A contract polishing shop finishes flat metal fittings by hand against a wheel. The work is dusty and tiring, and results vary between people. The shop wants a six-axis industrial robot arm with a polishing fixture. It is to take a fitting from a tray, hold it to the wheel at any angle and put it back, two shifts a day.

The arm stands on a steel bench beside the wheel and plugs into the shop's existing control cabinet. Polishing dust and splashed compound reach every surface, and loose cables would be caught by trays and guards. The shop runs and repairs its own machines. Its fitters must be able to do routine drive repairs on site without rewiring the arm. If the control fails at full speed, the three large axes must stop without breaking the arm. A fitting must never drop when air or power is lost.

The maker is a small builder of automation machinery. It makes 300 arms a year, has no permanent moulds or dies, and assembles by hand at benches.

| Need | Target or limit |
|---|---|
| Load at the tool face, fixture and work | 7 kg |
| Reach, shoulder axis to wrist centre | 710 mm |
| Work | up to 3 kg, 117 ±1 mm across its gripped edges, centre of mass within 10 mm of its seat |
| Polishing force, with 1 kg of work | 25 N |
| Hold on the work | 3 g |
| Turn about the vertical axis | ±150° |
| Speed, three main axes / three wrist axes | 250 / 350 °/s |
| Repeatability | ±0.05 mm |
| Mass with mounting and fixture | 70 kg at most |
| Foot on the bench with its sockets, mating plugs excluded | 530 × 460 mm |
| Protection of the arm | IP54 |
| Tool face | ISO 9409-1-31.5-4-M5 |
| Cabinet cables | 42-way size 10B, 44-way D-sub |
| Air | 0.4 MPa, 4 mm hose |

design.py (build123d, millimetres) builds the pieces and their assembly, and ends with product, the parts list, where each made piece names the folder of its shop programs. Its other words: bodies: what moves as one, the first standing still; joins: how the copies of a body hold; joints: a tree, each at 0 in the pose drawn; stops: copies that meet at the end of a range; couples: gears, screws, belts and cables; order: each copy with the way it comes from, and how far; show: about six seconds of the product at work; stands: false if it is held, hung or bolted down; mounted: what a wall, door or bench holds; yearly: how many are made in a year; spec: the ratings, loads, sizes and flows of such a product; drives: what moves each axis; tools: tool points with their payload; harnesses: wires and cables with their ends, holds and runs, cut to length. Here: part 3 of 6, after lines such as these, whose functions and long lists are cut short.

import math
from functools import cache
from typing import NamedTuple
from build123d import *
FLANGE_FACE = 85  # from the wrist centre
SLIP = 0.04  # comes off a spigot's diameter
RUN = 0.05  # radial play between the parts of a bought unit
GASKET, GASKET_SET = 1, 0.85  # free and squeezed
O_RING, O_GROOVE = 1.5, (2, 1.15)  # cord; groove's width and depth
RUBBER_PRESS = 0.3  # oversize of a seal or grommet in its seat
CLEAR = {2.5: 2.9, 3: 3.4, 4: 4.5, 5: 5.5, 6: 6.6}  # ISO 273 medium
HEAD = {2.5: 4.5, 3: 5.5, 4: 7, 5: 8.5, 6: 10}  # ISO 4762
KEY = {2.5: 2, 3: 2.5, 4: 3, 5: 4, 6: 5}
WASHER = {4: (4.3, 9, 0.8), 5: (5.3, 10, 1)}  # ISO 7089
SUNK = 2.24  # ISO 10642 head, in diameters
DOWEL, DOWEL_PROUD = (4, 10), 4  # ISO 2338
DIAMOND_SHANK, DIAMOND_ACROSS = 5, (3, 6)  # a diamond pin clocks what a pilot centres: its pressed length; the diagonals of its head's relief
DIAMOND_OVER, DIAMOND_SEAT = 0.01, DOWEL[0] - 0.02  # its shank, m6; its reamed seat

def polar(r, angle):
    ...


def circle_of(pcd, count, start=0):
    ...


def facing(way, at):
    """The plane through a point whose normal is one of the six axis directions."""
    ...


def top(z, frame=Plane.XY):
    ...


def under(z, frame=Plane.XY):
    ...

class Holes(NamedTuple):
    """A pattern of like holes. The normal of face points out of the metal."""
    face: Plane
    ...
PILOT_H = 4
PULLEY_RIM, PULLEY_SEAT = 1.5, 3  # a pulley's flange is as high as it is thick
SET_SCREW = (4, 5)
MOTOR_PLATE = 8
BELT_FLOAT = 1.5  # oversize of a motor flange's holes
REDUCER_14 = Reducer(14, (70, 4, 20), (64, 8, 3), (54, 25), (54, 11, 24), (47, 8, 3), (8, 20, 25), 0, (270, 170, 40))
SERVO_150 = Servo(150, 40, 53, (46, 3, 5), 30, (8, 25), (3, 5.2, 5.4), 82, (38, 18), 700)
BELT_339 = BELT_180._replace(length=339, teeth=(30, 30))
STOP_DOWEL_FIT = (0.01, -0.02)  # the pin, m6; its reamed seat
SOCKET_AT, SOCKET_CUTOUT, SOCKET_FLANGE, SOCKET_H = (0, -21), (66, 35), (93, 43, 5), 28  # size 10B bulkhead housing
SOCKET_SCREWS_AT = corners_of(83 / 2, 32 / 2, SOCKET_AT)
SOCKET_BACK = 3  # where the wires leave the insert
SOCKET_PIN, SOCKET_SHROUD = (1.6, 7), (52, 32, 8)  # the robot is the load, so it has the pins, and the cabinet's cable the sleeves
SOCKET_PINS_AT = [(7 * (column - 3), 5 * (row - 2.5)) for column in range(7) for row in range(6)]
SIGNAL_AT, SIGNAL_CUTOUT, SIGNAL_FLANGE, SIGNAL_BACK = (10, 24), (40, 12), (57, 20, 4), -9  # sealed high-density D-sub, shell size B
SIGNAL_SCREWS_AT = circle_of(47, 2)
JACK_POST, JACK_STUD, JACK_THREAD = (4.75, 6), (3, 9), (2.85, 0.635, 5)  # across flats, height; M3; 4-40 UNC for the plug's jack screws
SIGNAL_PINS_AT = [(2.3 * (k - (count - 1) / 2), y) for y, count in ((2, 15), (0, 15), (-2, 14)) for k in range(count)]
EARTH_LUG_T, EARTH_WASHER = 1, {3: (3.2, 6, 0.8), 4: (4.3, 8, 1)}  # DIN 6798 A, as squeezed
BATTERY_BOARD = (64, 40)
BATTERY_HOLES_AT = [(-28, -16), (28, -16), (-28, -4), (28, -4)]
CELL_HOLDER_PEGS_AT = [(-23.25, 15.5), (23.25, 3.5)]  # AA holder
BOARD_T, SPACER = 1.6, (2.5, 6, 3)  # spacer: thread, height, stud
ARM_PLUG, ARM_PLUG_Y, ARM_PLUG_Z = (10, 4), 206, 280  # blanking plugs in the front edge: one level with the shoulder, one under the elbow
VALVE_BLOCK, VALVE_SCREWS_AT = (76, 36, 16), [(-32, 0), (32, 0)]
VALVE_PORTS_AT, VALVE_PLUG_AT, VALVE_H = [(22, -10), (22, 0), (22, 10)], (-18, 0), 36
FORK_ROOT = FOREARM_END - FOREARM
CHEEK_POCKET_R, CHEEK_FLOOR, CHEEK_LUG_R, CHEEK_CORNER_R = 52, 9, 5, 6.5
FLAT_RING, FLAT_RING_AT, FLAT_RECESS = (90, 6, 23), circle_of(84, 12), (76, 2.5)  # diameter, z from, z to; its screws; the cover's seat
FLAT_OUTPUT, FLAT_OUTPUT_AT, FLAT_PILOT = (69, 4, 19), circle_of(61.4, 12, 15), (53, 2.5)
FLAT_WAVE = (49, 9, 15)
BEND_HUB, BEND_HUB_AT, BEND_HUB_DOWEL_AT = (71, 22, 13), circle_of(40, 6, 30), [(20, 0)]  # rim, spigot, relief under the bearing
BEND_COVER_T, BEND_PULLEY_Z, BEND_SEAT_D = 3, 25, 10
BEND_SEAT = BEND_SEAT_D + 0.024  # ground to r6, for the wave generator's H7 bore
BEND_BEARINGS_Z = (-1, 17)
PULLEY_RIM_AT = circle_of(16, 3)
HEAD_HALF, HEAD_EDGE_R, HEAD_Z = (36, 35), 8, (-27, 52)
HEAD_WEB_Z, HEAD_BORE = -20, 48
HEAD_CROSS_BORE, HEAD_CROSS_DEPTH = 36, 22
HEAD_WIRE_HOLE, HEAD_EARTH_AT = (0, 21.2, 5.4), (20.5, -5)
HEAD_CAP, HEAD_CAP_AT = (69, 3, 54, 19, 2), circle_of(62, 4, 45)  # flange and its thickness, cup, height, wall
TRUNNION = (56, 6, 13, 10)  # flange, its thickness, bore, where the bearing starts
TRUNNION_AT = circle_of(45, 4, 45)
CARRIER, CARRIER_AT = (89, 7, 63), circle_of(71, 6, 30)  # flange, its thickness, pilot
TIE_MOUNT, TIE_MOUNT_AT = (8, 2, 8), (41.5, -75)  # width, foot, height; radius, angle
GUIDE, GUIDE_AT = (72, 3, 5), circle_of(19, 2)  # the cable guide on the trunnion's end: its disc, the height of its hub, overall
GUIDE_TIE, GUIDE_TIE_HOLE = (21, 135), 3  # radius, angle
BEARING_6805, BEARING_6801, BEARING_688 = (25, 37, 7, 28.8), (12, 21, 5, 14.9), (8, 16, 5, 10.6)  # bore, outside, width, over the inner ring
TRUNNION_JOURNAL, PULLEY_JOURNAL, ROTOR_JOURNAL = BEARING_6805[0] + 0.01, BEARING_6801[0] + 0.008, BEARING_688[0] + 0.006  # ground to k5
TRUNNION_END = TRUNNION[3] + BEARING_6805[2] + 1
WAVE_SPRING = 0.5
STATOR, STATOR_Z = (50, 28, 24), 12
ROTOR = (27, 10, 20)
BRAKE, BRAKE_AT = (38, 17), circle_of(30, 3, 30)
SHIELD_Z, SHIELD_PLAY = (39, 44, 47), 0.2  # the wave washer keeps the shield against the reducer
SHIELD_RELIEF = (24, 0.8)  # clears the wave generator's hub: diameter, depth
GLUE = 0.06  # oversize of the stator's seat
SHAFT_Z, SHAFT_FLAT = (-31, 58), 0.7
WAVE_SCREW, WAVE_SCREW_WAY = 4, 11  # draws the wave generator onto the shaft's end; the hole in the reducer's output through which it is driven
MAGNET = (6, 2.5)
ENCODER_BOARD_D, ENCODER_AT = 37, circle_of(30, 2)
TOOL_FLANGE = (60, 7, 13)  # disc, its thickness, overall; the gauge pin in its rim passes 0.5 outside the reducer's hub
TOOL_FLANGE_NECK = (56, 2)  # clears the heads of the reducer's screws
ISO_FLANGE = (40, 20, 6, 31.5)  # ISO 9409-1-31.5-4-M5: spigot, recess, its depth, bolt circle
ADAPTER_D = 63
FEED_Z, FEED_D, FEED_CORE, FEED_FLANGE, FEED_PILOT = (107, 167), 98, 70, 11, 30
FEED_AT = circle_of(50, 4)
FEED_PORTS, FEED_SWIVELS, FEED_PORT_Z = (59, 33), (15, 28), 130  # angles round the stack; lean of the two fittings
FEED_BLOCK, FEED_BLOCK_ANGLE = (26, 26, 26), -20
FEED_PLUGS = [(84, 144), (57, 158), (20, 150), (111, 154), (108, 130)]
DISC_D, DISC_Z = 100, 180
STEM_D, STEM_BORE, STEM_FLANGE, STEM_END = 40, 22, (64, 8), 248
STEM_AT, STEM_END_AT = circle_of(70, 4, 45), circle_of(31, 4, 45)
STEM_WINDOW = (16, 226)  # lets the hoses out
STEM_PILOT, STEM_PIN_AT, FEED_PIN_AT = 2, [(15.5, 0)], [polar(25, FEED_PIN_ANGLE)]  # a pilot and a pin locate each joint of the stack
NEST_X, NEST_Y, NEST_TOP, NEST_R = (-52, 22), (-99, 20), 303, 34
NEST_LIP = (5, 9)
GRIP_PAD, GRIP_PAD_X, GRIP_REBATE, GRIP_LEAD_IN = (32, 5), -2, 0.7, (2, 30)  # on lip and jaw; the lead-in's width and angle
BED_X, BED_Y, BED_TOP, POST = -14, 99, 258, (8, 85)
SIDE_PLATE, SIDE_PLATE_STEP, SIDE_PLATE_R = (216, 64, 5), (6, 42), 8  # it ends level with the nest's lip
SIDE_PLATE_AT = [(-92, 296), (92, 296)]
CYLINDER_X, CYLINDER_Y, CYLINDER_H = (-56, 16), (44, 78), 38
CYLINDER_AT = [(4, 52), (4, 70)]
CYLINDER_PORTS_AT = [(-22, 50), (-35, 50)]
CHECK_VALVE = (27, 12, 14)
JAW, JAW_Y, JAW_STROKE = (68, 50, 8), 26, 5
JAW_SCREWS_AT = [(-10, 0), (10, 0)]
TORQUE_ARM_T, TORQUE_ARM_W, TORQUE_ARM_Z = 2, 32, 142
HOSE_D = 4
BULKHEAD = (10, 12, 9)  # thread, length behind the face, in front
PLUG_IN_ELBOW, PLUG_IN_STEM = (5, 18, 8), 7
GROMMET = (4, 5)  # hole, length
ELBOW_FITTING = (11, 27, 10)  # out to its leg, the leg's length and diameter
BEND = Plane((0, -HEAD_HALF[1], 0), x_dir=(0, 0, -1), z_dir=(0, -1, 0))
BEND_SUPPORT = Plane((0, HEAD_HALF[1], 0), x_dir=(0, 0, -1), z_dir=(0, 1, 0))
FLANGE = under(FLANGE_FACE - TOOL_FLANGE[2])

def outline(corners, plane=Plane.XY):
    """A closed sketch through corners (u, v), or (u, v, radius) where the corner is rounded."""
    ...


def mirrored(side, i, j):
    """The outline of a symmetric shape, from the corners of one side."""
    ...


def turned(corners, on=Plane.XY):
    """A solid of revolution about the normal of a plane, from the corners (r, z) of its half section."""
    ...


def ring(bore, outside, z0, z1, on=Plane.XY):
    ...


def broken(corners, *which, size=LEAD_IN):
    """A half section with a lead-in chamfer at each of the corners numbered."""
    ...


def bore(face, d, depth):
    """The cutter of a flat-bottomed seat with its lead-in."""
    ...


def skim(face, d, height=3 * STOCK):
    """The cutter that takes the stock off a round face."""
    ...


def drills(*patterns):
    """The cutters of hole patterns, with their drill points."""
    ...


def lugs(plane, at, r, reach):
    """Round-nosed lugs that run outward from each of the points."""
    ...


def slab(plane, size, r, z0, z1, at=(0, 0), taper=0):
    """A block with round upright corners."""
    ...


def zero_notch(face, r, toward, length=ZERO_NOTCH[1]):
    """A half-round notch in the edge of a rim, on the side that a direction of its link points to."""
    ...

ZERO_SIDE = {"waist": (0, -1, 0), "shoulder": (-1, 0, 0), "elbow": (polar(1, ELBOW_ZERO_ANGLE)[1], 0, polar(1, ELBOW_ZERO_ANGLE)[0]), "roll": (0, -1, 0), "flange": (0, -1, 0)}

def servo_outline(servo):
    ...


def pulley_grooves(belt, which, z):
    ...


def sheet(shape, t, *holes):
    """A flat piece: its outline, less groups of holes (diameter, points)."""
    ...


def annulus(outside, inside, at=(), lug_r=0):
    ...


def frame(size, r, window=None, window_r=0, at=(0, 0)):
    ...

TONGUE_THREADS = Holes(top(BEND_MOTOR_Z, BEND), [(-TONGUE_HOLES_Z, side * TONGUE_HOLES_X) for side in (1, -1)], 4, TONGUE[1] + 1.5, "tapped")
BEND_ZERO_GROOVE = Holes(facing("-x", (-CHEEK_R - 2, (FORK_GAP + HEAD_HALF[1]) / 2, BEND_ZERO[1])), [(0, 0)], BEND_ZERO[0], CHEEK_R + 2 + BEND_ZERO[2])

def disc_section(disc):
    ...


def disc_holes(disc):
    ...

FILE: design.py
def make_disc_cover(disc):
    with BuildPart() as part:
        add(turned(disc_section(disc)))
        add(drills(disc_holes(disc)), mode=Mode.SUBTRACT)
    return part.part


WRIST_PLATE_THREADS = Holes(top(MOTOR_PLATE), [(x + BELT_339.centres, y) for x, y in SERVO_150.holes.at], SERVO_150.bolts[1], MOTOR_PLATE + 1.5, "tapped")


def wrist_plate_outline():
    start, end = 8 - FORK_ROOT, BELT_339.centres + SERVO_150.frame / 2 + 1
    with BuildSketch() as sketch:
        with Locations(((start + end) / 2, 0)):
            RectangleRounded(end - start, SERVO_150.frame + 2, 3)
        with Locations(*TONGUE_THREADS.at):
            SlotCenterToCenter(2 * BELT_FLOAT, CLEAR[4], mode=Mode.SUBTRACT)
    return sketch.sketch


def make_wrist_motor_plate():
    """Slides on the fork's tongue to tension belt 5"""
    with BuildPart() as part:
        extrude(wrist_plate_outline(), MOTOR_PLATE)
        add([bore(facing("-z", (BELT_339.centres, 0, 0)), SERVO_150.pilot, MOTOR_PLATE), *drills(WRIST_PLATE_THREADS)], mode=Mode.SUBTRACT)
    return part.part


# ================================================================ drive of axis 5
def bend_hub_section():
    """Its floor keeps the reducer's grease from the brake of axis 6."""
    (rim, spigot, hole), t, seat = BEND_HUB, FLAT_OUTPUT[1], BEARING_688[1] / 2
    pilot, end, floor = (FLAT_PILOT[0] - SLIP) / 2, t + FLAT_PILOT[1] - 0.5, BEND_BEARINGS_Z[0] - WAVE_SPRING
    return broken([(0, -PILOT_H), ((spigot - SLIP) / 2, -PILOT_H), ((spigot - SLIP) / 2, 0), (rim / 2, 0), (rim / 2, t), (pilot, t), (pilot, end), (pilot - 2, end), (pilot - 2, t),
                   (seat, t), (seat, floor), (hole / 2, floor), (hole / 2, floor - 0.5), (0, floor - 0.5)], 1, 6, 9, size=0.3)


BEND_HUB_HOLES = [Holes(under(0), FLAT_OUTPUT_AT, CLEAR[3], FLAT_OUTPUT[1] + 0.5, sunk=SUNK * 3), Holes(under(0), BEND_HUB_AT, CLEAR[4], FLAT_OUTPUT[1] + 0.5),
                  Holes(under(0), BEND_HUB_DOWEL_AT, DOWEL[0] + 0.1, FLAT_OUTPUT[1] + 0.5, "reamed")]


def make_bend_hub():
    """Joins the reducer's output to the head. Its screws are driven from outside, through the flexspline."""
    with BuildPart() as part:
        add(turned(bend_hub_section()))
        add(drills(*BEND_HUB_HOLES), mode=Mode.SUBTRACT)
    return part.part


def bend_cover_section():
    (d, _, z), (recess, deep), seat, mouth = FLAT_RING, FLAT_RECESS, BEARING_6801[1] / 2, BEND_BEARINGS_Z[1]
    rim, pilot, floor, room = d / 2 - 0.1, (recess - SLIP) / 2, mouth + BEARING_6801[2], round(BELT_339.radius(0)) + 3
    return broken([(seat, mouth), (seat + 4, mouth), (seat + 4, z - deep + 0.5), (pilot, z - deep + 0.5), (pilot, z), (rim, z), (rim, z + BEND_COVER_T), (room, z + BEND_COVER_T),
                   (room, BEND_PULLEY_Z - 0.5), (seat - 1.5, BEND_PULLEY_Z - 0.5), (seat - 1.5, floor), (seat, floor)], 0, 3, size=0.3)


BEND_COVER_HOLES = Holes(top(FLAT_RING[2] + BEND_COVER_T), FLAT_RING_AT, CLEAR[3], BEND_COVER_T + 0.5)


def make_bend_cover():
    """Keeps the reducer's grease in, and carries the pulley's outer bearing, which is a sealed one."""
    with BuildPart() as part:
        add(turned(bend_cover_section()))
        add(drills(BEND_COVER_HOLES), mode=Mode.SUBTRACT)
    return part.part


BEND_PULLEY_END = BEND_PULLEY_Z + PULLEY_RIM + BELT_339.face
BEND_PULLEY_THREADS = Holes(top(BEND_PULLEY_END), PULLEY_RIM_AT, 3, 6, "tapped")
BEND_PULLEY_FLAT = (BEND_SEAT_D / 2 - SHAFT_FLAT, BEND_BEARINGS_Z[0] + BEARING_688[2] - 1, BEND_BEARINGS_Z[1])  # height, from, to


def bend_pulley_section(stock=0):
    (tip, neck), r, z = BEND_BEARINGS_Z, BELT_339.radius(0), BEND_PULLEY_Z
    small, seat, large, collar = ROTOR_JOURNAL / 2 + stock, BEND_SEAT / 2 + stock, PULLEY_JOURNAL / 2 + stock, BEARING_6801[0] / 2 + 1
    return broken([(0, tip), (small, tip), (small, tip + BEARING_688[2]), (seat, tip + BEARING_688[2]), (seat, neck), (large, neck), (large, neck + BEARING_6801[2]), (collar, neck + BEARING_6801[2]),
                   (collar, z), (r + PULLEY_RIM, z), (r + PULLEY_RIM, z + PULLEY_RIM - 0.5), (r, z + PULLEY_RIM - 0.5), (r, BEND_PULLEY_END), (0, BEND_PULLEY_END)], 1, 5, 12, size=0.3)


def make_bend_pulley():
    high, start, end = BEND_PULLEY_FLAT
    with BuildPart() as part:
        add(turned(bend_pulley_section()))
        extrude(pulley_grooves(BELT_339, 0, BEND_PULLEY_END), -BELT_339.face, mode=Mode.SUBTRACT)
        with Locations((high + 2, 0, (start + end) / 2)):
            Box(4, 12, end - start, mode=Mode.SUBTRACT)
        add(drills(BEND_PULLEY_THREADS), mode=Mode.SUBTRACT)
    return part.part


# ================================================================ wrist head and axis 6
HEAD_FRONT, HEAD_REAR = top(HEAD_Z[1]), under(HEAD_Z[0])
HEAD_FRONT_THREADS = Holes(HEAD_FRONT, circle_of(REDUCER_14.ring_bolts[0], 8, 22.5), 3, 10, "tapped")
HEAD_HUB_HOLES = [Holes(BEND, BEND_HUB_AT, 4, 7.2, "tapped"), Holes(BEND, BEND_HUB_DOWEL_AT, DOWEL[0], DOWEL[1] - DOWEL_PROUD, "reamed")]
HEAD_TRUNNION_THREADS = Holes(BEND_SUPPORT, TRUNNION_AT, 4, 8, "tapped")
HEAD_WEB_T = HEAD_WEB_Z - HEAD_Z[0]
HEAD_REAR_HOLES = [Holes(HEAD_REAR, HEAD_CAP_AT, 3, 7, "tapped"), Holes(HEAD_REAR, BRAKE_AT, CLEAR[3], HEAD_WEB_T + 0.5), Holes(HEAD_REAR, ENCODER_AT, SPACER[0], 4, "tapped"),
                   Holes(HEAD_REAR, [(HEAD_WIRE_HOLE[0], -HEAD_WIRE_HOLE[1])], HEAD_WIRE_HOLE[2], HEAD_WEB_T + 0.5), Holes(HEAD_REAR, [HEAD_EARTH_AT], 3, HEAD_WEB_T + 1.5, "tapped")]
HEAD_NOSE_Z = 38
HEAD_LOCK_THREAD = Holes(facing("-x", (-REDUCER_14.ring[0] / 2, 0, SHIELD_Z[1] - 1)), [(0, 0)], SET_SCREW[0], 9.5, "tapped")
# Bores along axis 6: diameter, mouth, floor.
HEAD_BORES = [(REDUCER_14.cover[0], HEAD_Z[1], STATOR_Z), (HEAD_BORE, STATOR_Z, HEAD_WEB_Z),
              (BEARING_688[1], HEAD_WEB_Z, HEAD_WEB_Z - BEARING_688[2]), (13, HEAD_WEB_Z - BEARING_688[2], HEAD_Z[0] - 1)]


def make_wrist_head():
    with BuildPart() as part:
        add(slab(Plane.XY, [2 * v for v in HEAD_HALF], HEAD_EDGE_R, HEAD_Z[0], HEAD_NOSE_Z))
        add(ring(0, REDUCER_14.ring[0] - 0.2, HEAD_NOSE_Z, HEAD_Z[1]))
        add([ring(0, d, floor, mouth) for d, mouth, floor in HEAD_BORES[1:]], mode=Mode.SUBTRACT)
        add(bore(HEAD_FRONT, REDUCER_14.cover[0], HEAD_Z[1] - STATOR_Z), mode=Mode.SUBTRACT)
        add([bore(BEND_SUPPORT, HEAD_CROSS_BORE, HEAD_CROSS_DEPTH), bore(BEND, BEND_HUB[1], HEAD_CROSS_DEPTH)], mode=Mode.SUBTRACT)
        r, long = BEND_ZERO_GROOVE.d / 2, BEND_ZERO_GROOVE.depth
        add(turned([(0, 0), (r, 0), (r, -long - r, r - 0.01), (0, -long - r)], BEND_ZERO_GROOVE.face), mode=Mode.SUBTRACT)
        add(drills(HEAD_FRONT_THREADS, *HEAD_HUB_HOLES, HEAD_LOCK_THREAD, HEAD_TRUNNION_THREADS, *HEAD_REAR_HOLES), mode=Mode.SUBTRACT)
    return part.part


def head_cap_section():
    flange, t, cup, high, wall = HEAD_CAP
    return [(0, high - wall), (cup / 2 - wall, high - wall, 2), (cup / 2 - wall, 0), (flange / 2, 0), (flange / 2, t), (cup / 2, t), (cup / 2, high, 4), (0, high)]


HEAD_CAP_HOLES = Holes(under(0), HEAD_CAP_AT, CLEAR[3], HEAD_CAP[1] + 0.5)


def make_head_cap():
    with BuildPart() as part:
        add(turned(head_cap_section()))
        add(drills(HEAD_CAP_HOLES), mode=Mode.SUBTRACT)
    return part.part


def make_head_gasket():
    return sheet(annulus(HEAD_CAP[0], HEAD_CAP[2] - 2 * HEAD_CAP[4]), GASKET, (CLEAR[3], HEAD_CAP_AT))


def trunnion_section(stock=0):
    flange, t, hole, start = TRUNNION
    spigot, journal, collar, end = (HEAD_CROSS_BORE - SLIP) / 2, TRUNNION_JOURNAL / 2 + stock, BEARING_6805[0] / 2 + 1.5, TRUNNION_END
    return broken([(hole / 2, -PILOT_H), (spigot, -PILOT_H), (spigot, 0), (flange / 2, 0), (flange / 2, t), (collar, t), (collar, start), (journal, start), (journal, end), (hole / 2, end)], 0, 1, 4, 8, 9)


TRUNNION_HOLES = Holes(top(TRUNNION[1]), TRUNNION_AT, CLEAR[4], TRUNNION[1] + 0.5, head=(8, 4.2))
GUIDE_THREADS = Holes(top(TRUNNION_END).rotated((0, 0, GUIDE_TIE[1])), GUIDE_AT, 2.5, 6, "tapped")
GUIDE_HOLES = [Holes(top(GUIDE[2]), GUIDE_AT, CLEAR[2.5], GUIDE[2] + 0.5),
               Holes(top(GUIDE[2]), [(GUIDE_TIE[0] + side * GUIDE_TIE_HOLE, 0) for side in (1, -1)], GUIDE_TIE_HOLE, GUIDE[2] - GUIDE[1] + 0.5)]


def make_trunnion():
    with BuildPart() as part:
        add(turned(trunnion_section()))
        add(drills(TRUNNION_HOLES, GUIDE_THREADS), mode=Mode.SUBTRACT)
    return part.part


def guide_section():
    (disc, hub, high), hole, boss = GUIDE, TRUNNION[2] / 2, BEARING_6805[0] / 2
    return broken([(hole, 0), (boss, 0), (boss, hub), (disc / 2, hub), (disc / 2, high, 1), (hole, high)], 0, 5)


def make_cable_guide():
    """Turns with the head, and holds the inner end of the harness's spiral, so that nothing twists in the trunnion."""
    with BuildPart() as part:
        add(turned(guide_section()))
        add(drills(*GUIDE_HOLES), mode=Mode.SUBTRACT)
    return part.part


def carrier_section():
    flange, z0, z1 = CARRIER[0], CHEEK_FLOOR, CHEEK_FLOOR + CARRIER[1]
    seat, pilot, start, floor = BEARING_6805[1] / 2, (CARRIER[2] - SLIP) / 2, TRUNNION[1] + 0.5, TRUNNION[3] + BEARING_6805[2] + WAVE_SPRING
    return broken([(seat, start), (pilot, start), (pilot, z0), (flange / 2, z0), (flange / 2, z1), (seat + 4, z1), (seat + 4, floor + 2), (seat - 2.5, floor + 2), (seat - 2.5, floor), (seat, floor)], 0, 1, 6)


CARRIER_HOLES = Holes(top(CHEEK_FLOOR + CARRIER[1]), CARRIER_AT, CLEAR[4], CARRIER[1] + 0.5)
TIE_MOUNT_THREAD = Holes(CARRIER_HOLES.face, [polar(*TIE_MOUNT_AT)], 3, CARRIER_HOLES.depth + 1, "tapped")


def make_bearing_carrier():
    with BuildPart() as part:
        add(turned(carrier_section()))
        add(drills(CARRIER_HOLES, TIE_MOUNT_THREAD), mode=Mode.SUBTRACT)
    return part.part


def shield_section():
    (rear, _, front), seat, mouth, stack = SHIELD_Z, BEARING_688[1] / 2, STATOR_Z + SHIELD_PLAY, STATOR_Z + STATOR[2] - 2
    floor, body, cup = rear + BEARING_688[2] + WAVE_SPRING, (REDUCER_14.cover[0] - SLIP) / 2, (STATOR[0] + GLUE) / 2
    relief, back = SHIELD_RELIEF[0] / 2, front - SHIELD_RELIEF[1]
    return broken([(cup, mouth), (body, mouth), (body, front), (relief, front), (relief, back), (6.5, back), (6.5, floor), (seat, floor), (seat, rear), (cup - 1, rear), (cup - 1, stack), (cup, stack)],
                  0, 1, 8, size=0.3)


def make_end_shield():
    """A cup with the stator bonded in. One set screw locks it in the head, so that it draws out and frees the brake."""
    return turned(shield_section())


def rotor_shaft_section(stock=0):
    journal, body, pocket = ROTOR_JOURNAL / 2 + stock, ROTOR[1] / 2 - 0.015, SHAFT_Z[0] + MAGNET[1]
    nose = (BEARING_688[0] - SLIP) / 2
    return broken([(0, pocket), (MAGNET[0] / 2 + 0.05, pocket), (MAGNET[0] / 2 + 0.05, SHAFT_Z[0]), (journal, SHAFT_Z[0]), (journal, HEAD_WEB_Z), (body, HEAD_WEB_Z), (body, SHIELD_Z[0]),
                   (journal, SHIELD_Z[0]), (journal, SHIELD_Z[1]), (nose, SHIELD_Z[1] + 1), (nose, SHAFT_Z[1]), (0, SHAFT_Z[1])], 3, 10, size=0.3)


# Flats on the rotor shaft, for the brake's hub and the wave generator: height, from, to.
SHAFT_FLATS = [(ROTOR[1] / 2 - SHAFT_FLAT, HEAD_WEB_Z - 1, 1), (BEARING_688[0] / 2 - SHAFT_FLAT, SHIELD_Z[2], SHAFT_Z[1] + 1)]
SHAFT_THREAD = Holes(top(SHAFT_Z[1]), [(0, 0)], WAVE_SCREW, 8.5, "tapped")


def make_rotor_shaft():
    """The screw in its end clamps the wave generator with 4 kN. That holds 1.8 N m without play, three times the motor's peak."""
    with BuildPart() as part:
        add(turned(rotor_shaft_section()))
        for high, start, end in SHAFT_FLATS:
            with Locations((high + 2, 0, (start + end) / 2)):
                Box(4, 12, end - start, mode=Mode.SUBTRACT)
        add(drills(SHAFT_THREAD), mode=Mode.SUBTRACT)
    return part.part


def tool_flange_section():
    (disc, t, high), (spigot, recess, deep, _), pilot = TOOL_FLANGE, ISO_FLANGE, REDUCER_14.output[2] / 2
    neck, step = TOOL_FLANGE_NECK[0] / 2, TOOL_FLANGE_NECK[1]
    return broken([(0, PILOT_H + 0.3), (pilot, PILOT_H + 0.3), (pilot, 0), (neck, 0), (neck, step), (disc / 2, step), (disc / 2, t), (spigot / 2, t), (spigot / 2, high), (recess / 2, high),
                   (recess / 2, high - deep), (0, high - deep)], 2, 8, 9)


ISO_AT, ISO_PIN_AT = circle_of(ISO_FLANGE[3], 4, 45), [(ISO_FLANGE[3] / 2, 0)]
TOOL_FLANGE_HOLES = [Holes(top(TOOL_FLANGE[1]), REDUCER_14.output_at, CLEAR[3], TOOL_FLANGE[1] + 0.5, head=(6, 3.2)), Holes(top(TOOL_FLANGE[2]), ISO_AT, 5, 9, "tapped"),
                     Holes(top(TOOL_FLANGE[2]), ISO_PIN_AT, 5, 6, "reamed")]
TOOL_FLANGE_NOTCH = zero_notch(top(TOOL_FLANGE[1]), TOOL_FLANGE[0] / 2, ZERO_SIDE["flange"], TOOL_FLANGE[1] + 0.5)  # at zero it lies over the torque arm's


def make_tool_flange():
    with BuildPart() as part:
        add(turned(tool_flange_section()))
        add(drills(*TOOL_FLANGE_HOLES, TOOL_FLANGE_NOTCH), mode=Mode.SUBTRACT)
    return part.part

# ================================================================ tool, drawn about the wrist centre
ADAPTER_SECTION = broken([(0, FLANGE_FACE - PILOT_H), ((ISO_FLANGE[1] - SLIP) / 2, FLANGE_FACE - PILOT_H), ((ISO_FLANGE[1] - SLIP) / 2, FLANGE_FACE), (ADAPTER_D / 2, FLANGE_FACE), (ADAPTER_D / 2, FEED_Z[0]),
                          ((FEED_PILOT - SLIP) / 2, FEED_Z[0]), ((FEED_PILOT - SLIP) / 2, FEED_Z[0] + 3), (0, FEED_Z[0] + 3)], 1, 3, 6)
ADAPTER_HOLES = [Holes(top(FEED_Z[0] + 3), ISO_AT, CLEAR[5], FEED_Z[0] + 3.5 - FLANGE_FACE, head=(9.5, 12)), Holes(top(FEED_Z[0]), FEED_AT, 5, 13, "tapped"),
                 Holes(under(FLANGE_FACE), ISO_PIN_AT, 5.1, 5, "reamed"), Holes(top(FEED_Z[0]), FEED_PIN_AT, DIAMOND_SEAT, DIAMOND_SHANK, "reamed")]


def make_adapter():
    with BuildPart() as part:
        add(turned(ADAPTER_SECTION))
        add(drills(*ADAPTER_HOLES), mode=Mode.SUBTRACT)
    return part.part


DISC_SECTION = broken([(FEED_PILOT / 2, FEED_Z[1]), (DISC_D / 2, FEED_Z[1]), (DISC_D / 2, DISC_Z), (FEED_PILOT / 2, DISC_Z)], 0, 1, 2, 3, size=0.8)
DISC_HOLES = [Holes(top(DISC_Z), FEED_AT, CLEAR[5], DISC_Z - FEED_Z[1] + 0.5, head=(9.5, 8)), Holes(top(DISC_Z), STEM_AT, 5, DISC_Z - FEED_Z[1] + 2, "tapped"),
              Holes(top(DISC_Z), FEED_PIN_AT, DIAMOND_SEAT, DISC_Z - FEED_Z[1] + 0.5, "reamed")]


def make_tool_disc():
    with BuildPart() as part:
        add(turned(DISC_SECTION))
        add(drills(*DISC_HOLES), mode=Mode.SUBTRACT)
    return part.part


def pin_socket(z, at):
    """Slips over a diamond pin that stands on the piece below."""
    return Holes(under(z), [(x, -y) for x, y in at], DOWEL[0], DOWEL_PROUD + 0.5, "reamed")


STEM_SHOULDER, STEM_TIP = DISC_Z + STEM_FLANGE[1], STEM_END + STEM_PILOT
STEM_SECTION = broken([(STEM_BORE / 2, DISC_Z - 3), ((FEED_PILOT - SLIP) / 2, DISC_Z - 3), ((FEED_PILOT - SLIP) / 2, DISC_Z), (44, DISC_Z), (44, STEM_SHOULDER), ((STEM_D - SLIP) / 2, STEM_SHOULDER, 2),
                       ((STEM_D - SLIP) / 2, STEM_TIP), (STEM_BORE / 2, STEM_TIP)], 0, 1, 6)
STEM_HOLES = [Holes(under(DISC_Z), STEM_AT, CLEAR[5], STEM_FLANGE[1] + 0.5), Holes(top(STEM_TIP), STEM_END_AT, 5, 13, "tapped"),
              Holes(facing("-x", (-STEM_D / 2, 0, STEM_WINDOW[1])), [(0, 0)], STEM_WINDOW[0], 15),
              pin_socket(DISC_Z, FEED_PIN_AT), Holes(top(STEM_TIP), STEM_PIN_AT, DIAMOND_SEAT, DIAMOND_SHANK, "reamed")]


def make_stem():
    with BuildPart() as part:
        add(turned(STEM_SECTION))
        Box(STEM_FLANGE[0], STEM_FLANGE[0], 2 * STEM_TIP + 2, mode=Mode.INTERSECT)
        add(drills(*STEM_HOLES), mode=Mode.SUBTRACT)
    return part.part


NEST_HOLES = [Holes(top(NEST_TOP), STEM_END_AT, CLEAR[5], NEST_TOP - STEM_END + 0.5, head=(9, 15)), Holes(under(STEM_END), [(x, -y) for x, y in CYLINDER_AT], CLEAR[5], BED_TOP - STEM_END + 0.5),
              Holes(facing("+x", (NEST_X[1], 0, 0)), SIDE_PLATE_AT, 5, 10, "tapped"), pin_socket(STEM_TIP, STEM_PIN_AT)]


def nest_outline(level):
    """Level 0: the nest with the cylinder's bed. 1: the nest and the post. 2: the lip against which the jaw presses the work."""
    (x0, x1), (y0, y1) = NEST_X, NEST_Y
    nest = [(x0, y1, 3), (x0, y0, NEST_R), (x1, y0)]
    with BuildSketch(top(STEM_END)) as sketch:
        if level == 0:
            add(outline([*nest, (x1, BED_Y), (POST[0], BED_Y), (BED_X, CYLINDER_AT[1][1], 3), (BED_X, y1, 9)]))
        if level == 1:
            add([outline([*nest, (x1, y1)]), outline([POST, (x1, POST[1]), (x1, BED_Y), (POST[0], BED_Y)])])
        if level == 2:
            add(outline([(x0 + NEST_R, y0), (x1, y0), (x1, y0 + NEST_LIP[0]), (x0 + NEST_R, y0 + NEST_LIP[0])]))
    return sketch.sketch


def nest_pocket():
    with BuildSketch(top(STEM_END)) as sketch:
        add(outline([(NEST_X[0] + 6, -26, 9), (NEST_X[0] + 6, NEST_Y[0] + 6, NEST_R - 6), (NEST_X[1] - 6, NEST_Y[0] + 6, 9), (NEST_X[1] - 6, -26, 9)]))
    return sketch.sketch


NEST_LEVELS, NEST_POCKET = (BED_TOP, NEST_TOP, NEST_TOP + NEST_LIP[1]), 40  # the pocket saves weight


# The two faces that grip the work. Their origins lie level with the nest, and their y points away from it.
LIP_GRIP = Plane((GRIP_PAD_X, NEST_Y[0] + NEST_LIP[0], NEST_TOP), x_dir=(-1, 0, 0), z_dir=(0, 1, 0))
JAW_GRIP = facing("-y", (GRIP_PAD_X, JAW_Y, NEST_TOP))


def grip_cuts(face):
    """The cutters of a gripping face's rebate and lead-in."""
    (wide, angle), high, across = GRIP_LEAD_IN, NEST_LIP[1], Plane(face.origin, x_dir=face.y_dir, z_dir=face.x_dir)
    with BuildPart() as part:
        extrude(outline([(0, 0), (0, -GRIP_REBATE), (GRIP_PAD[1], -GRIP_REBATE), (GRIP_PAD[1], 0)], across), JAW[0], both=True)
        extrude(outline([(high, 0), (high, -wide), (high - wide / math.tan(math.radians(angle)), 0)], across), JAW[0], both=True)
    return part.part


def make_grip_pad():
    return sheet(frame((GRIP_PAD[0], GRIP_PAD[1] - 0.4), 0.5), GASKET)


def make_fixture_block():
    with BuildPart() as part:
        for level, z in enumerate(NEST_LEVELS):
            extrude(nest_outline(level), z - STEM_END)
        extrude(nest_pocket(), NEST_POCKET, mode=Mode.SUBTRACT)
        add([bore(under(STEM_END), STEM_D, STEM_PILOT), grip_cuts(LIP_GRIP), *drills(*NEST_HOLES)], mode=Mode.SUBTRACT)
    return part.part


SIDE_PLATE_HOLES = Holes(top(SIDE_PLATE[2]), SIDE_PLATE_AT, CLEAR[5], SIDE_PLATE[2] + 2, sunk=SUNK * 5)


def fixture_plate_outline():
    half, (step, at), end = SIDE_PLATE[0] / 2, SIDE_PLATE_STEP, STEM_END + SIDE_PLATE[1]
    side = [(half, STEM_END, 1), (half, STEM_END + at, 1), (half - step, STEM_END + at, 2), (half - step, end, SIDE_PLATE_R)]
    return mirrored(side, -1, 1)


def make_fixture_plate():
    with BuildPart() as part:
        extrude(fixture_plate_outline(), SIDE_PLATE[2])
        add(drills(SIDE_PLATE_HOLES), mode=Mode.SUBTRACT)
    return part.part


CYLINDER_FACE = facing("-y", (sum(CYLINDER_X) / 2, CYLINDER_Y[0], BED_TOP + CYLINDER_H / 2))
JAW_FACE = CYLINDER_FACE.offset(CYLINDER_Y[0] - JAW_Y - JAW[2])
JAW_HOLES = Holes(top(JAW[2]), JAW_SCREWS_AT, CLEAR[4], JAW[2] + 2, sunk=SUNK * 4)
JAW_OWN_GRIP = Plane(JAW_FACE.location.inverse() * JAW_GRIP.location)


def jaw_outline():
    with BuildSketch() as sketch:
        with Locations((0, JAW[1] / 2 - 15)):
            RectangleRounded(*JAW[:2], 4)
    return sketch.sketch


def make_jaw():
    with BuildPart() as part:
        extrude(jaw_outline(), JAW[2])
        add([grip_cuts(JAW_OWN_GRIP), *drills(JAW_HOLES)], mode=Mode.SUBTRACT)
    return part.part


TORQUE_ARM_BASE = FLANGE.origin.Z - REDUCER_14.ring[1]
TORQUE_ARM_AT = [polar(REDUCER_14.ring_bolts[0] / 2, side * 22.5) for side in (1, -1)]
TORQUE_SCREW_Z = TORQUE_ARM_Z - 8
TORQUE_ARM_NOTCH = zero_notch(top(TORQUE_ARM_T), TOOL_FLANGE[0] / 2, (1, 0, 0))


def make_torque_arm():
    """Keeps the air feed's outer ring from turning with axis 6"""
    t, back, high = TORQUE_ARM_T, FEED_D / 2 + 1 + TORQUE_ARM_T, TORQUE_ARM_Z - TORQUE_ARM_BASE
    with BuildPart() as part:
        extrude(outline([(0, 0), (back, 0, 2 * t), (back, high), (back - t, high), (back - t, t, t), (0, t)], Plane.XZ), TORQUE_ARM_W / 2, both=True)
        Cylinder(TOOL_FLANGE_NECK[0] / 2 + 0.5, 4 * t, mode=Mode.SUBTRACT)
        add(drills(TORQUE_ARM_NOTCH, Holes(top(t), TORQUE_ARM_AT, CLEAR[3], t), Holes(facing("+x", (back, 0, TORQUE_SCREW_Z - TORQUE_ARM_BASE)), [(0, 0)], CLEAR[5], t)), mode=Mode.SUBTRACT)
    return part.part


# ================================================================ boards
def make_battery_board():
    return sheet(frame(BATTERY_BOARD, 2), BOARD_T, (2.7, BATTERY_HOLES_AT + CELL_HOLDER_PEGS_AT))


def make_encoder_board():
    with BuildSketch() as sketch:
        Circle(ENCODER_BOARD_D / 2)
    return sheet(sketch.sketch, BOARD_T, (2.7, ENCODER_AT))


# ================================================================ bought units
def race(reducer, play):
    """The output's half section at its crossed-roller bearing, which holds it both ways."""
    r, end = reducer.output[0] / 2 + play, reducer.output[1] + play
    return [(r, end - 4 - 2 * play), (r + 2, end - 4 - 2 * play), (r + 2, end)]


def wave_collar(reducer, play):
    """The wave generator's half section where it bears on the flexspline and the cover."""
    r, z = reducer.shaft[1] / 2 + play, reducer.output[1] + RUN
    return [(r + 2, z), (r + 2, z + 3 + play), (r, z + 3 + play)]


def make_reducer_ring(reducer):
    (d, z0, z1), (pilot, end), hub, shaft = reducer.ring, reducer.cover, reducer.output[0] / 2 + RUN, reducer.shaft[1] / 2 + RUN
    pilot = (pilot - SLIP) / 2
    outside = broken([(shaft, end), (pilot, end), (pilot, z1), (d / 2, z1), (d / 2, z0), (hub, z0)], 1)
    with BuildPart() as part:
        add(turned([*outside, *race(reducer, RUN), *wave_collar(reducer, RUN)]))
        add(drills(reducer.ring_holes), mode=Mode.SUBTRACT)
    return part.part


def output_threads(reducer):
    d = reducer.output_bolts[2]
    holes = [Holes(under(0), reducer.output_at, d, min(2.5 * d, reducer.output[1] - 1.5), "flat")]
    return holes + [Holes(under(-PILOT_H), reducer.sleeve_at, 3, 7, "flat")] * (reducer.size >= 20)


def make_reducer_output(reducer):
    d, end, pilot = reducer.output
    hollow, shaft, pilot = reducer.shaft[0] / 2 * (reducer.size >= 20), reducer.shaft[1] / 2 + RUN, (pilot - SLIP) / 2
    inside = [(shaft, end), (shaft, 4), (hollow, 4)] if hollow else [(0, end)]
    with BuildPart() as part:
        add(turned(broken([(hollow, -PILOT_H), (pilot, -PILOT_H), (pilot, 0), (d / 2, 0), *race(reducer, 0), *inside], 1)))
        add(drills(*output_threads(reducer)), mode=Mode.SUBTRACT)
        if hollow:
            add(drills(Holes(under(0), reducer.dowel_at, DOWEL[0], DOWEL[1] - DOWEL_PROUD, "flat")), mode=Mode.SUBTRACT)
        else:
            Hole(WAVE_SCREW_WAY / 2)
    return part.part


def wave_threads(reducer):
    return [Holes(top(reducer.shaft[2]), circle_of(reducer.shaft_pcd, 6), 3, 9, "flat")] * bool(reducer.shaft_pcd)


def d_bore(d, z0, z1):
    with BuildPart() as part:
        with BuildSketch(top(z0)):
            Circle(d / 2)
            with Locations((d - SHAFT_FLAT + 0.02, 0)):
                Rectangle(d, d, mode=Mode.SUBTRACT)
        extrude(amount=z1 - z0)
    return part.part


def make_wave_generator(reducer):
    (hollow, d, end), collar = reducer.shaft, wave_collar(reducer, 0)
    r = (d - SLIP) / 2
    nose = [(hollow / 2, 5), (r, 5), (r, collar[0][1])] if reducer.size >= 20 else [(0, collar[0][1])]
    with BuildPart() as part:
        add(turned(broken([(r, end), (nose[0][0], end), *nose, *collar[:2], (r, collar[2][1])], 0, size=0.4)))
        add(drills(*wave_threads(reducer)) or [d_bore(hollow, FLANGE.origin.Z - SHAFT_Z[1], end), ring(0, CLEAR[WAVE_SCREW], 0, end)], mode=Mode.SUBTRACT)
    return part.part


def flat_race(play):
    """The flat reducer's output at its crossed-roller bearing."""
    r, (_, z0, z1) = FLAT_OUTPUT[0] / 2 + play, FLAT_WAVE
    return [(r, z0 - play), (r + 2, z0 - play), (r + 2, z1 + play), (r, z1 + play), (r, FLAT_OUTPUT[2] + play)]


def make_flat_ring():
    """The bearing's outer ring, with the hat-shaped flexspline."""
    (d, z0, z1), (recess, deep), hat = FLAT_RING, FLAT_RECESS, FLAT_WAVE[0] / 2 + RUN
    with BuildPart() as part:
        add(turned(broken([(hat, FLAT_WAVE[1]), (hat, z1 - deep), (recess / 2, z1 - deep), (recess / 2, z1), ((d - SLIP) / 2, z1), ((d - SLIP) / 2, z0), (FLAT_OUTPUT[0] / 2 + RUN, z0), *flat_race(RUN),
                           (hat + 0.8, FLAT_OUTPUT[2] + RUN), (hat + 0.8, FLAT_WAVE[1])], 0, 5, size=0.3)))
        add(drills(Holes(top(z1), FLAT_RING_AT, CLEAR[3], z1 - z0)), mode=Mode.SUBTRACT)
    return part.part


FLAT_OUTPUT_THREADS = Holes(under(FLAT_OUTPUT[1]), FLAT_OUTPUT_AT, 3, 6.5, "flat")


def make_flat_output():
    """The circular spline, in one with the bearing's inner ring."""
    (d, z0, z1), (pilot, deep), teeth = FLAT_OUTPUT, FLAT_PILOT, FLAT_WAVE[0] / 2 + 1
    with BuildPart() as part:
        add(turned([(teeth, z1), (teeth, z0 + deep), (pilot / 2, z0 + deep), (pilot / 2, z0), (d / 2, z0), *flat_race(0)]))
        add(drills(FLAT_OUTPUT_THREADS), mode=Mode.SUBTRACT)
    return part.part


def make_flat_wave_generator():
    """Its hub lies between the inner rings of the pulley's two bearings."""
    start, end = BEND_BEARINGS_Z[0] + BEARING_688[2], BEND_BEARINGS_Z[1]
    with BuildPart() as part:
        add([ring(0, *FLAT_WAVE), ring(0, BEARING_6801[0] + 2, start + 1, end), ring(0, BEARING_688[3], start, end)])
        add(d_bore(BEND_SEAT_D, start, end), mode=Mode.SUBTRACT)
    return part.part


SOCKET_MOUTHS = {"Micro-Fit 2x3": (7.2, 10.2, 6), "Micro-Fit 2x4": (7.2, 13.2, 6), "Nano-Fit 2x3": (6.8, 8.8, 6), "JST PHD 2x4": (5.3, 10.1, 5)}


def make_servo(servo):
    shaft = servo.shaft[0] / 2 + RUN
    with BuildPart() as part:
        extrude(servo_outline(servo), servo.body)
        with BuildSketch(top(servo.bolts[2])):
            add(lugs(Plane.XY, servo.holes.at, HEAD[servo.bolts[1]] / 2 + 1, 20))
        extrude(amount=servo.body, mode=Mode.SUBTRACT)
        add(turned([(0, servo.body), (servo.cap[0] / 2, servo.body), (servo.cap[0] / 2, servo.body + servo.cap[1], 3), (0, servo.body + servo.cap[1])]))
        add(turned(broken([(0, -2.5), ((servo.pilot - SLIP) / 2, -2.5), ((servo.pilot - SLIP) / 2, 0), (0, 0)], 1)))
        for mouth, (wide, long, deep) in zip(servo.sockets, map(SOCKET_MOUTHS.get, servo.plugs)):
            add(slab(mouth, (wide + 3, long + 3), 1, -9, 0))
            add(slab(mouth, (wide, long), 0.2, -deep, 0), mode=Mode.SUBTRACT)
        add(turned([(0, -3), (shaft, -3), *((r + RUN, z + k * RUN) for (r, z), k in zip(servo_rotor(servo), (-1, -1, 1, 1, 1))), (0, servo.body - 4 + RUN)]), mode=Mode.SUBTRACT)
        add(drills(servo.holes), mode=Mode.SUBTRACT)
    return part.part


def servo_rotor(servo):
    shaft, rotor = servo.shaft[0] / 2, servo.frame / 4
    return [(shaft, 16), (rotor, 16), (rotor, servo.body - 36), (shaft, servo.body - 36), (shaft, servo.body - 4)]


def make_servo_shaft(servo):
    (d, long), (wide, over, _) = servo.shaft, servo.key
    with BuildPart() as part:
        add(turned(broken([(0, -long), ((d - SLIP) / 2, -long), ((d - SLIP) / 2, -3), (d / 2, -2.5), *servo_rotor(servo), (0, servo.body - 4)], 1)))
        with BuildSketch(facing("+x", (0, 0, -long / 2 - 1))):
            SlotOverall(long - 6, wide - SLIP, rotation=90)
        extrude(amount=over)
    return part.part


def make_belt(belt):
    """Its teeth are drawn on the free spans only"""
    lean = math.degrees(math.acos((belt.radius(0) - belt.radius(1)) / belt.centres))
    touch = lambda which, grown, side: (belt.centres * which + polar(belt.radius(which) + grown, lean)[0], side * polar(belt.radius(which) + grown, lean)[1])
    with BuildPart() as part:
        with BuildSketch(top(PULLEY_RIM + 1)):
            for grown, mode in ((belt.back, Mode.ADD), (0.02, Mode.SUBTRACT)):
                with BuildLine():
                    ThreePointArc(touch(0, grown, 1), (-belt.radius(0) - grown, 0), touch(0, grown, -1))
                    Line(touch(0, grown, -1), touch(1, grown, -1))
                    ThreePointArc(touch(1, grown, -1), (belt.centres + belt.radius(1) + grown, 0), touch(1, grown, 1))
                    Line(touch(1, grown, 1), touch(0, grown, 1))
                make_face(mode=mode)
            for side in (1, -1):
                start, end = Vector(touch(0, -belt.cord / 2, side)), Vector(touch(1, -belt.cord / 2, side))
                with Locations(*[start + (end - start).normalized() * belt.pitch * (k + 0.5) for k in range(2, int(belt.centres / belt.pitch) - 2)]):
                    Circle(belt.groove[0] - 0.1)
        extrude(amount=belt.width)
    return part.part


def make_lip_seal(shaft, outside, wide):
    """It stands on z = 0. Its lip is drawn 0.2 into the shaft."""
    r, out = shaft / 2, (outside + RUBBER_PRESS) / 2
    wall = (out - r) / 3
    return turned([(out, 0), (out, wide), (r + 0.5, wide), (r - 0.2, wide / 4), (r + wall, wide / 8), (r + wall, wide - wall), (out - wall, wide - wall), (out - wall, 0)])


def o_ring_bore(drive):
    return drive.flange[1] - 2 * O_GROOVE[1]


def make_o_ring(drive):
    with BuildPart() as part:
        Torus((o_ring_bore(drive) + O_RING) / 2, O_RING / 2)
    return part.part


def make_bearing_ring(bearing, outer):
    """The balls are drawn as a rib on the inner ring"""
    hole, outside, wide, over = bearing
    seat, play = (outside / 2, RUN) if outer else (hole / 2, 0)
    land, track = over / 2 + play, (wide / 4 - play, 3 * wide / 4 + play)
    return turned(broken([(seat, 0), (seat, wide), (land, wide), (land, track[1]), (land + wide / 12, track[1]), (land + wide / 12, track[0]), (land, track[0]), (land, 0)], 0, 1, size=0.3))


def make_wave_spring(bearing):
    """Drawn as a flat ring of its fitted height"""
    return ring(bearing[1] - 4, bearing[1] - 0.8, 0, WAVE_SPRING)


def make_stator():
    outside, hole, long = STATOR
    return turned([(hole / 2, 0), (hole / 2 + 1, -2), (outside / 2 - 2, -2), (outside / 2 - 2, 0), (outside / 2, 0), (outside / 2, long - 2), (outside / 2 - 2, long - 2), (outside / 2 - 2, long),
                   (hole / 2 + 1, long), (hole / 2, long - 2)])


def make_rotor():
    return ring(ROTOR[1], ROTOR[0], 1, 1 + ROTOR[2])


BRAKE_THREADS = Holes(under(0), BRAKE_AT, 3, 6.5, "flat")


def make_brake():
    with BuildPart() as part:
        add(ring(14 + 2 * RUN, BRAKE[0], 0, BRAKE[1]))
        add(ring(0, 30 + 2 * RUN, 12 - RUN, 14.5 + RUN), mode=Mode.SUBTRACT)
        add(drills(BRAKE_THREADS), mode=Mode.SUBTRACT)
    return part.part


def make_brake_disc():
    with BuildPart() as part:
        add([ring(0, 14, 8, BRAKE[1] + 2), ring(0, 30, 12, 14.5)])
        add(d_bore(ROTOR[1], 0, 20), mode=Mode.SUBTRACT)
    return part.part


def make_magnet():
    return ring(0, MAGNET[0], 0, MAGNET[1])


def hexagon(across, z0, z1):
    with BuildPart() as part:
        with BuildSketch(top(z0)):
            RegularPolygon(across / 2, 6, major_radius=False)
        extrude(amount=z1 - z0)
    return part.part


def make_spacer():
    d, high, stud = SPACER
    with BuildPart() as part:
        add([hexagon(4, 0, high), ring(0, d, -stud, 0)])
        add(ring(0, d, 0.8, high), mode=Mode.SUBTRACT)
    return part.part


def make_tie_mount():
    wide, foot, high = TIE_MOUNT
    with BuildPart() as part:
        add([slab(Plane.XY, (2 * wide, wide), 1, 0, foot, (-wide / 2, 0)), slab(Plane.XY, (wide, wide), 1, 0, high, (-wide, 0))])
        with Locations((-wide, 0, high - 2.2)):
            Box(wide / 2, wide, 1.6, mode=Mode.SUBTRACT)
        Hole(CLEAR[3] / 2)
    return part.part


def make_socket_housing():
    with BuildPart() as part:
        add([slab(Plane.XY, SOCKET_FLANGE, 5, 0, SOCKET_FLANGE[2]), slab(Plane.XY, (73, SOCKET_FLANGE[1]), 5, 0, SOCKET_H)])
        with Locations(*[Pos(x, 0, 16) * Rot(90, 0, 0) for x in (-15, 15)]):
            Cylinder(2.5, SOCKET_FLANGE[1] + 8)
        add(slab(Plane.XY, SOCKET_CUTOUT, 2, 0, SOCKET_H), mode=Mode.SUBTRACT)
        add(drills(Holes(top(SOCKET_FLANGE[2]), [(x - SOCKET_AT[0], y - SOCKET_AT[1]) for x, y in SOCKET_SCREWS_AT], CLEAR[4], SOCKET_FLANGE[2])), mode=Mode.SUBTRACT)
    return part.part


def make_socket_insert():
    (long, wide, deep), floor = SOCKET_SHROUD, SOCKET_H - 4
    with BuildPart() as part:
        add([slab(Plane.XY, SOCKET_CUTOUT, 2, 8, floor), slab(Plane.XY, (long, wide), 2, SOCKET_BACK, floor + deep)])
        add(slab(Plane.XY, (long - 2, wide - 2), 1, floor, floor + deep), mode=Mode.SUBTRACT)
        with BuildSketch(top(floor)):
            with Locations(*SOCKET_PINS_AT):
                Circle(SOCKET_PIN[0] / 2)
        extrude(amount=SOCKET_PIN[1])
    return part.part


def make_jack_post():
    (across, high), (d, _, deep) = JACK_POST, JACK_THREAD
    with BuildPart() as part:
        add([hexagon(across, 0, high), ring(0, JACK_STUD[0], -JACK_STUD[1], 0)])
        add(ring(0, d, high - deep, high), mode=Mode.SUBTRACT)
    return part.part


def make_signal_socket():
    t = SIGNAL_FLANGE[2]
    with BuildPart() as part:
        add([slab(Plane.XY, SIGNAL_FLANGE, 3, 0, t), slab(Plane.XY, (SIGNAL_CUTOUT[0] - 0.6, SIGNAL_CUTOUT[1] - 0.6), 2, SIGNAL_BACK, 0)])
        extrude(top(t) * mirrored([(19.4, 4, 2), (18, -4, 2)], -1, 1), 6)
        add(drills(Holes(top(t), SIGNAL_SCREWS_AT, CLEAR[3], t)), mode=Mode.SUBTRACT)
        with Locations(*((x, y, t + 6) for x, y in SIGNAL_PINS_AT)):
            Box(1, 1, 8, mode=Mode.SUBTRACT)
    return part.part


def make_blanking_plug():
    d, long = ARM_PLUG
    return turned(broken([(0, -long), ((d + RUBBER_PRESS) / 2, -long), ((d + RUBBER_PRESS) / 2, 0), (0, 0)], 1, 2))


def make_bulkhead_union():
    d, behind, front = BULKHEAD
    with BuildPart() as part:
        add([ring(0, d, -behind, 0), hexagon(13, 0, 4), ring(0, 9, 4, front)])
        add([ring(0, 2.5, -behind, front), ring(0, HOSE_D, -behind, PLUG_IN_STEM - behind), ring(0, HOSE_D, front - PLUG_IN_STEM, front)], mode=Mode.SUBTRACT)
    return part.part


def make_elbow_fitting():
    """Its stud points to -z and its hose leaves along +x."""
    out, long, d = ELBOW_FITTING
    with BuildPart() as part:
        add([ring(0, 5, -4, 0), hexagon(9, 0, 4), turned([(0, 4), (4.2, 4), (4.2, out + 4.5, 3), (0, out + 4.5)])])
        add(turned([(0, 0), (3.6, 0), (3.6, 9), (d / 2, 11), (d / 2, long - 3), (3, long - 3), (3, long - 1.5), (4.5, long - 1.5), (4.5, long), (0, long)], facing("+x", (0, 0, out))))
        add([ring(0, 2, -4, out), ring(0, 2.5, -1.5, long, facing("+x", (0, 0, out)))], mode=Mode.SUBTRACT)
    return part.part


def make_plug_in_elbow():
    out, long, d = PLUG_IN_ELBOW
    leg = facing("+x", (0, 0, out))
    with BuildPart() as part:
        add([ring(0, HOSE_D, -PLUG_IN_STEM, out), turned([(0, -d / 2), (d / 2, -d / 2, 1.5), (d / 2, long), (0, long)], leg)])
        add([ring(0, 2, -PLUG_IN_STEM, out), ring(0, 2.5, -1.5, long, leg)], mode=Mode.SUBTRACT)
    return part.part


def make_earth_washer(d):
    return ring(*EARTH_WASHER[d][:2], 0, EARTH_WASHER[d][2])


def make_grommet():
    return ring(GROMMET[0], TRUNNION[2] + RUBBER_PRESS, 0, GROMMET[1])


def make_silencer():
    with BuildPart() as part:
        add([ring(0, 5, -5, 0), hexagon(8, 0, 3), turned([(0, 3), (3.5, 3), (2.5, 7), (0, 7)])])
    return part.part


VALVE_THREADS = Holes(under(0), VALVE_SCREWS_AT, 4, 9, "flat")


def make_valve_block():
    with BuildPart() as part:
        add(slab(Plane.XY, VALVE_BLOCK, 2, 0, VALVE_BLOCK[2]))
        add([slab(Plane.XY, (46, 10), 1, VALVE_BLOCK[2], VALVE_H, (-11, y)) for y in (-12, 12)])
        add([ring(2.5, 8, VALVE_BLOCK[2], VALVE_BLOCK[2] + 8, top(0).shift_origin((x, y, 0))) for x, y in VALVE_PORTS_AT])
        add(slab(Plane.XY, (13, 9), 1, VALVE_BLOCK[2], VALVE_H, VALVE_PLUG_AT))
        add(slab(Plane.XY, (10.2, 6), 0.2, VALVE_H - 5, VALVE_H, VALVE_PLUG_AT), mode=Mode.SUBTRACT)
        add(drills(VALVE_THREADS), mode=Mode.SUBTRACT)
    return part.part


def radial(angle, r, z):
    """A face on the round stack. Its x points back toward the wrist."""
    return Plane((*polar(r, angle), z), x_dir=(0, 0, -1), z_dir=(*polar(1, angle), 0))


FEED_OUTLETS_AT, FEED_OUTLET_Z = [(0, -4.5), (0, 4.5)], FEED_Z[1] + 4
FEED_PORT_THREADS = [Holes(radial(a, FEED_D / 2 - 1.5, FEED_PORT_Z), [(0, 0)], 5, 6, "flat") for a in FEED_PORTS]
FEED_PLUG_THREADS = [Holes(radial(a, FEED_D / 2 - 3.5, z), [(0, 0)], 4, 7.5, "flat") for a, z in FEED_PLUGS]
FEED_ARM_THREAD = Holes(radial(-90, FEED_D / 2 + 1, TORQUE_SCREW_Z), [(0, 0)], 5, 10, "flat")


def make_feed_rotor():
    z0, z1 = FEED_Z
    with BuildPart() as part:
        add(turned(broken([(0, z0 + 3.5), (FEED_PILOT / 2, z0 + 3.5), (FEED_PILOT / 2, z0), (FEED_D / 2, z0), (FEED_D / 2, z0 + FEED_FLANGE), (FEED_CORE / 2, z0 + FEED_FLANGE),
                           (FEED_CORE / 2, z1 - 4), (FEED_CORE / 2 + 3, z1 - 4), (FEED_CORE / 2 + 3, z1), ((FEED_PILOT - SLIP) / 2, z1), ((FEED_PILOT - SLIP) / 2, FEED_OUTLET_Z), (0, FEED_OUTLET_Z)], 2, 3, 10)))
        add(drills(Holes(top(z1), FEED_AT, CLEAR[5], z1 - z0), Holes(top(FEED_OUTLET_Z), FEED_OUTLETS_AT, 2.5, FEED_OUTLET_Z - FEED_PORT_Z)), mode=Mode.SUBTRACT)
        socket = pin_socket(z0, FEED_PIN_AT)
        add(drills(socket, socket._replace(face=top(z1), at=FEED_PIN_AT)), mode=Mode.SUBTRACT)
    return part.part


def make_feed_ring():
    z0, z1, r, core = FEED_Z[0] + FEED_FLANGE + RUN, FEED_Z[1] - 0.6, FEED_D / 2 - 1, FEED_CORE / 2 + RUN
    with BuildPart() as part:
        add(turned([(core, z0), (r, z0), (r, z1), (core + 3, z1), (core + 3, FEED_Z[1] - 4 - RUN), (core, FEED_Z[1] - 4 - RUN)]))
        block = radial(FEED_BLOCK_ANGLE, r, FEED_PORT_Z + 3)
        add(slab(block, FEED_BLOCK[1:], 2, -3, FEED_BLOCK[0]))
        add(turned([(0, 0), (6, 0), (6, 28, 2), (0, 28)], Plane(block.offset(FEED_BLOCK[0] - 8).origin, x_dir=(1, 0, 0), z_dir=(0, 0, -1))))
        add(ring(0, 14, -4, 0, FEED_ARM_THREAD.face))
        add([skim(holes.face, 2.2 * holes.d, 5) for holes in FEED_PORT_THREADS + FEED_PLUG_THREADS], mode=Mode.SUBTRACT)
        add(drills(*FEED_PORT_THREADS, *FEED_PLUG_THREADS, FEED_ARM_THREAD), mode=Mode.SUBTRACT)
    return part.part


CYLINDER_THREADS = Holes(under(BED_TOP), [(x, -y) for x, y in CYLINDER_AT], 5, 8, "flat")
CYLINDER_PORTS = Holes(under(BED_TOP), [(x, -y) for x, y in CYLINDER_PORTS_AT], 5, 5, "flat")
SLIDE_THREADS = Holes(JAW_FACE, JAW_SCREWS_AT, 4, 8, "flat")
CYLINDER_RODS = [(-22, 6), (0, 8), (22, 6)]  # place and diameter
PISTON = (25, -17, -11)


def cylinder_rods(play):
    return [ring(0, d + 2 * play, -22 - 120 * play, 4, Plane(CYLINDER_FACE.location * Pos(x, 0))) for x, d in CYLINDER_RODS]


def make_cylinder():
    size, long = (CYLINDER_X[1] - CYLINDER_X[0], CYLINDER_H), CYLINDER_Y[1] - CYLINDER_Y[0]
    with BuildPart() as part:
        add(slab(CYLINDER_FACE, size, 5, -long, 0))
        add([*cylinder_rods(RUN), ring(0, PISTON[0] + 2 * RUN, PISTON[1], PISTON[2] + JAW_STROKE, CYLINDER_FACE)], mode=Mode.SUBTRACT)
        add(slab(top(BED_TOP + CYLINDER_H), (5, long + 4), 1, -4, 0, (CYLINDER_X[0] + 22, sum(CYLINDER_Y) / 2)), mode=Mode.SUBTRACT)
        add(ring(0, PISTON[0] + 2, -long, 3 - long, CYLINDER_FACE), mode=Mode.SUBTRACT)
        add(drills(CYLINDER_THREADS, CYLINDER_PORTS, CYLINDER_PORTS._replace(d=2.5, depth=8)), mode=Mode.SUBTRACT)
    return part.part


CHECK_VALVE_STUDS = Holes(top(BED_TOP + 4), CYLINDER_PORTS_AT, 5, 4, "flat")


def make_check_valve():
    """Two banjo bolts hold it on the cylinder's ports. Each side lets air out only while the other has pressure, so the clamp stays shut if the air fails or a hose bursts."""
    with BuildPart() as part:
        add([slab(top(BED_TOP), CHECK_VALVE, 2, -CHECK_VALVE[2], 0, tuple(sum(v) / 2 for v in zip(*CYLINDER_PORTS_AT))), *drills(CHECK_VALVE_STUDS)])
        add(drills(CHECK_VALVE_STUDS._replace(d=2.5, depth=CHECK_VALVE[2] + 4)), mode=Mode.SUBTRACT)
    return part.part


def make_cylinder_slide():
    with BuildPart() as part:
        add(slab(JAW_FACE, (JAW[0] - 2, 30), 3, -8, 0))
        add([*cylinder_rods(0), ring(0, *PISTON, CYLINDER_FACE)])
        add(drills(SLIDE_THREADS), mode=Mode.SUBTRACT)
    return part.part


def make_diamond_pin(d, long):
    """Its shank lies below z = 0. The head bears on two lands, along y, and is free along x."""
    shank, head, tip = (d + DIAMOND_OVER) / 2, (d - SLIP) / 2, long - DIAMOND_SHANK
    with BuildPart() as part:
        add(turned(broken([(0, -DIAMOND_SHANK), (shank, -DIAMOND_SHANK), (shank, 0), (head, 0), (head, tip), (0, tip)], 1, 4, size=d / 10)))
        with BuildSketch():
            Circle(d)
            x, y = (across / 2 for across in DIAMOND_ACROSS)
            Polygon((x, 0), (0, y), (-x, 0), (0, -y), align=None, mode=Mode.SUBTRACT)
        extrude(amount=tip, mode=Mode.SUBTRACT)
    return part.part


@cache
def make_fastener(standard):
    """A screw, washer or dowel by its standard name. A screw bears on z = 0 and points to -z."""
    kind, size = standard.split()
    d, long = (*map(float, size.lstrip("M").split("x")), 0)[:2]
    if kind == "ISO7089":
        return ring(*WASHER[d][:2], 0, WASHER[d][2])
    if kind == "DIAMOND":
        return make_diamond_pin(d, long)
    if kind in ("ISO2338", "ISO8734"):
        d += STOP_DOWEL_FIT[0] * (kind == "ISO8734")
        return turned(broken([(0, 0), (d / 2, 0), (d / 2, long), (0, long)], 1, 2, size=d / 10))
    head, key = {"ISO4762": ([(d / 2, 0), (HEAD[d] / 2, 0), (HEAD[d] / 2, 0.9 * d), (HEAD[d] / 2 - d / 10, d)], KEY[d]),
                 "ISO7380": ([(d / 2, 0), (0.95 * d, 0), (0.95 * d, 0.08 * d), (0.75 * d, 0.35 * d), (0.42 * d, 0.55 * d)], 0.62 * d),
                 "ISO10642": ([(d / 2, (1 - SUNK) * d / 2), (SUNK * d / 2, 0)], 0.64 * d),
                 "ISO4026": ([(d / 2, 0)], d / 2)}[kind]
    crown = head[-1][1]
    with BuildPart() as part:
        add(turned(broken([(0, -long), (d / 2, -long), *head, (0, crown)], 1, size=d / 10)))
        add(hexagon(key, crown - 0.45 * d, crown), mode=Mode.SUBTRACT)
    return part.part
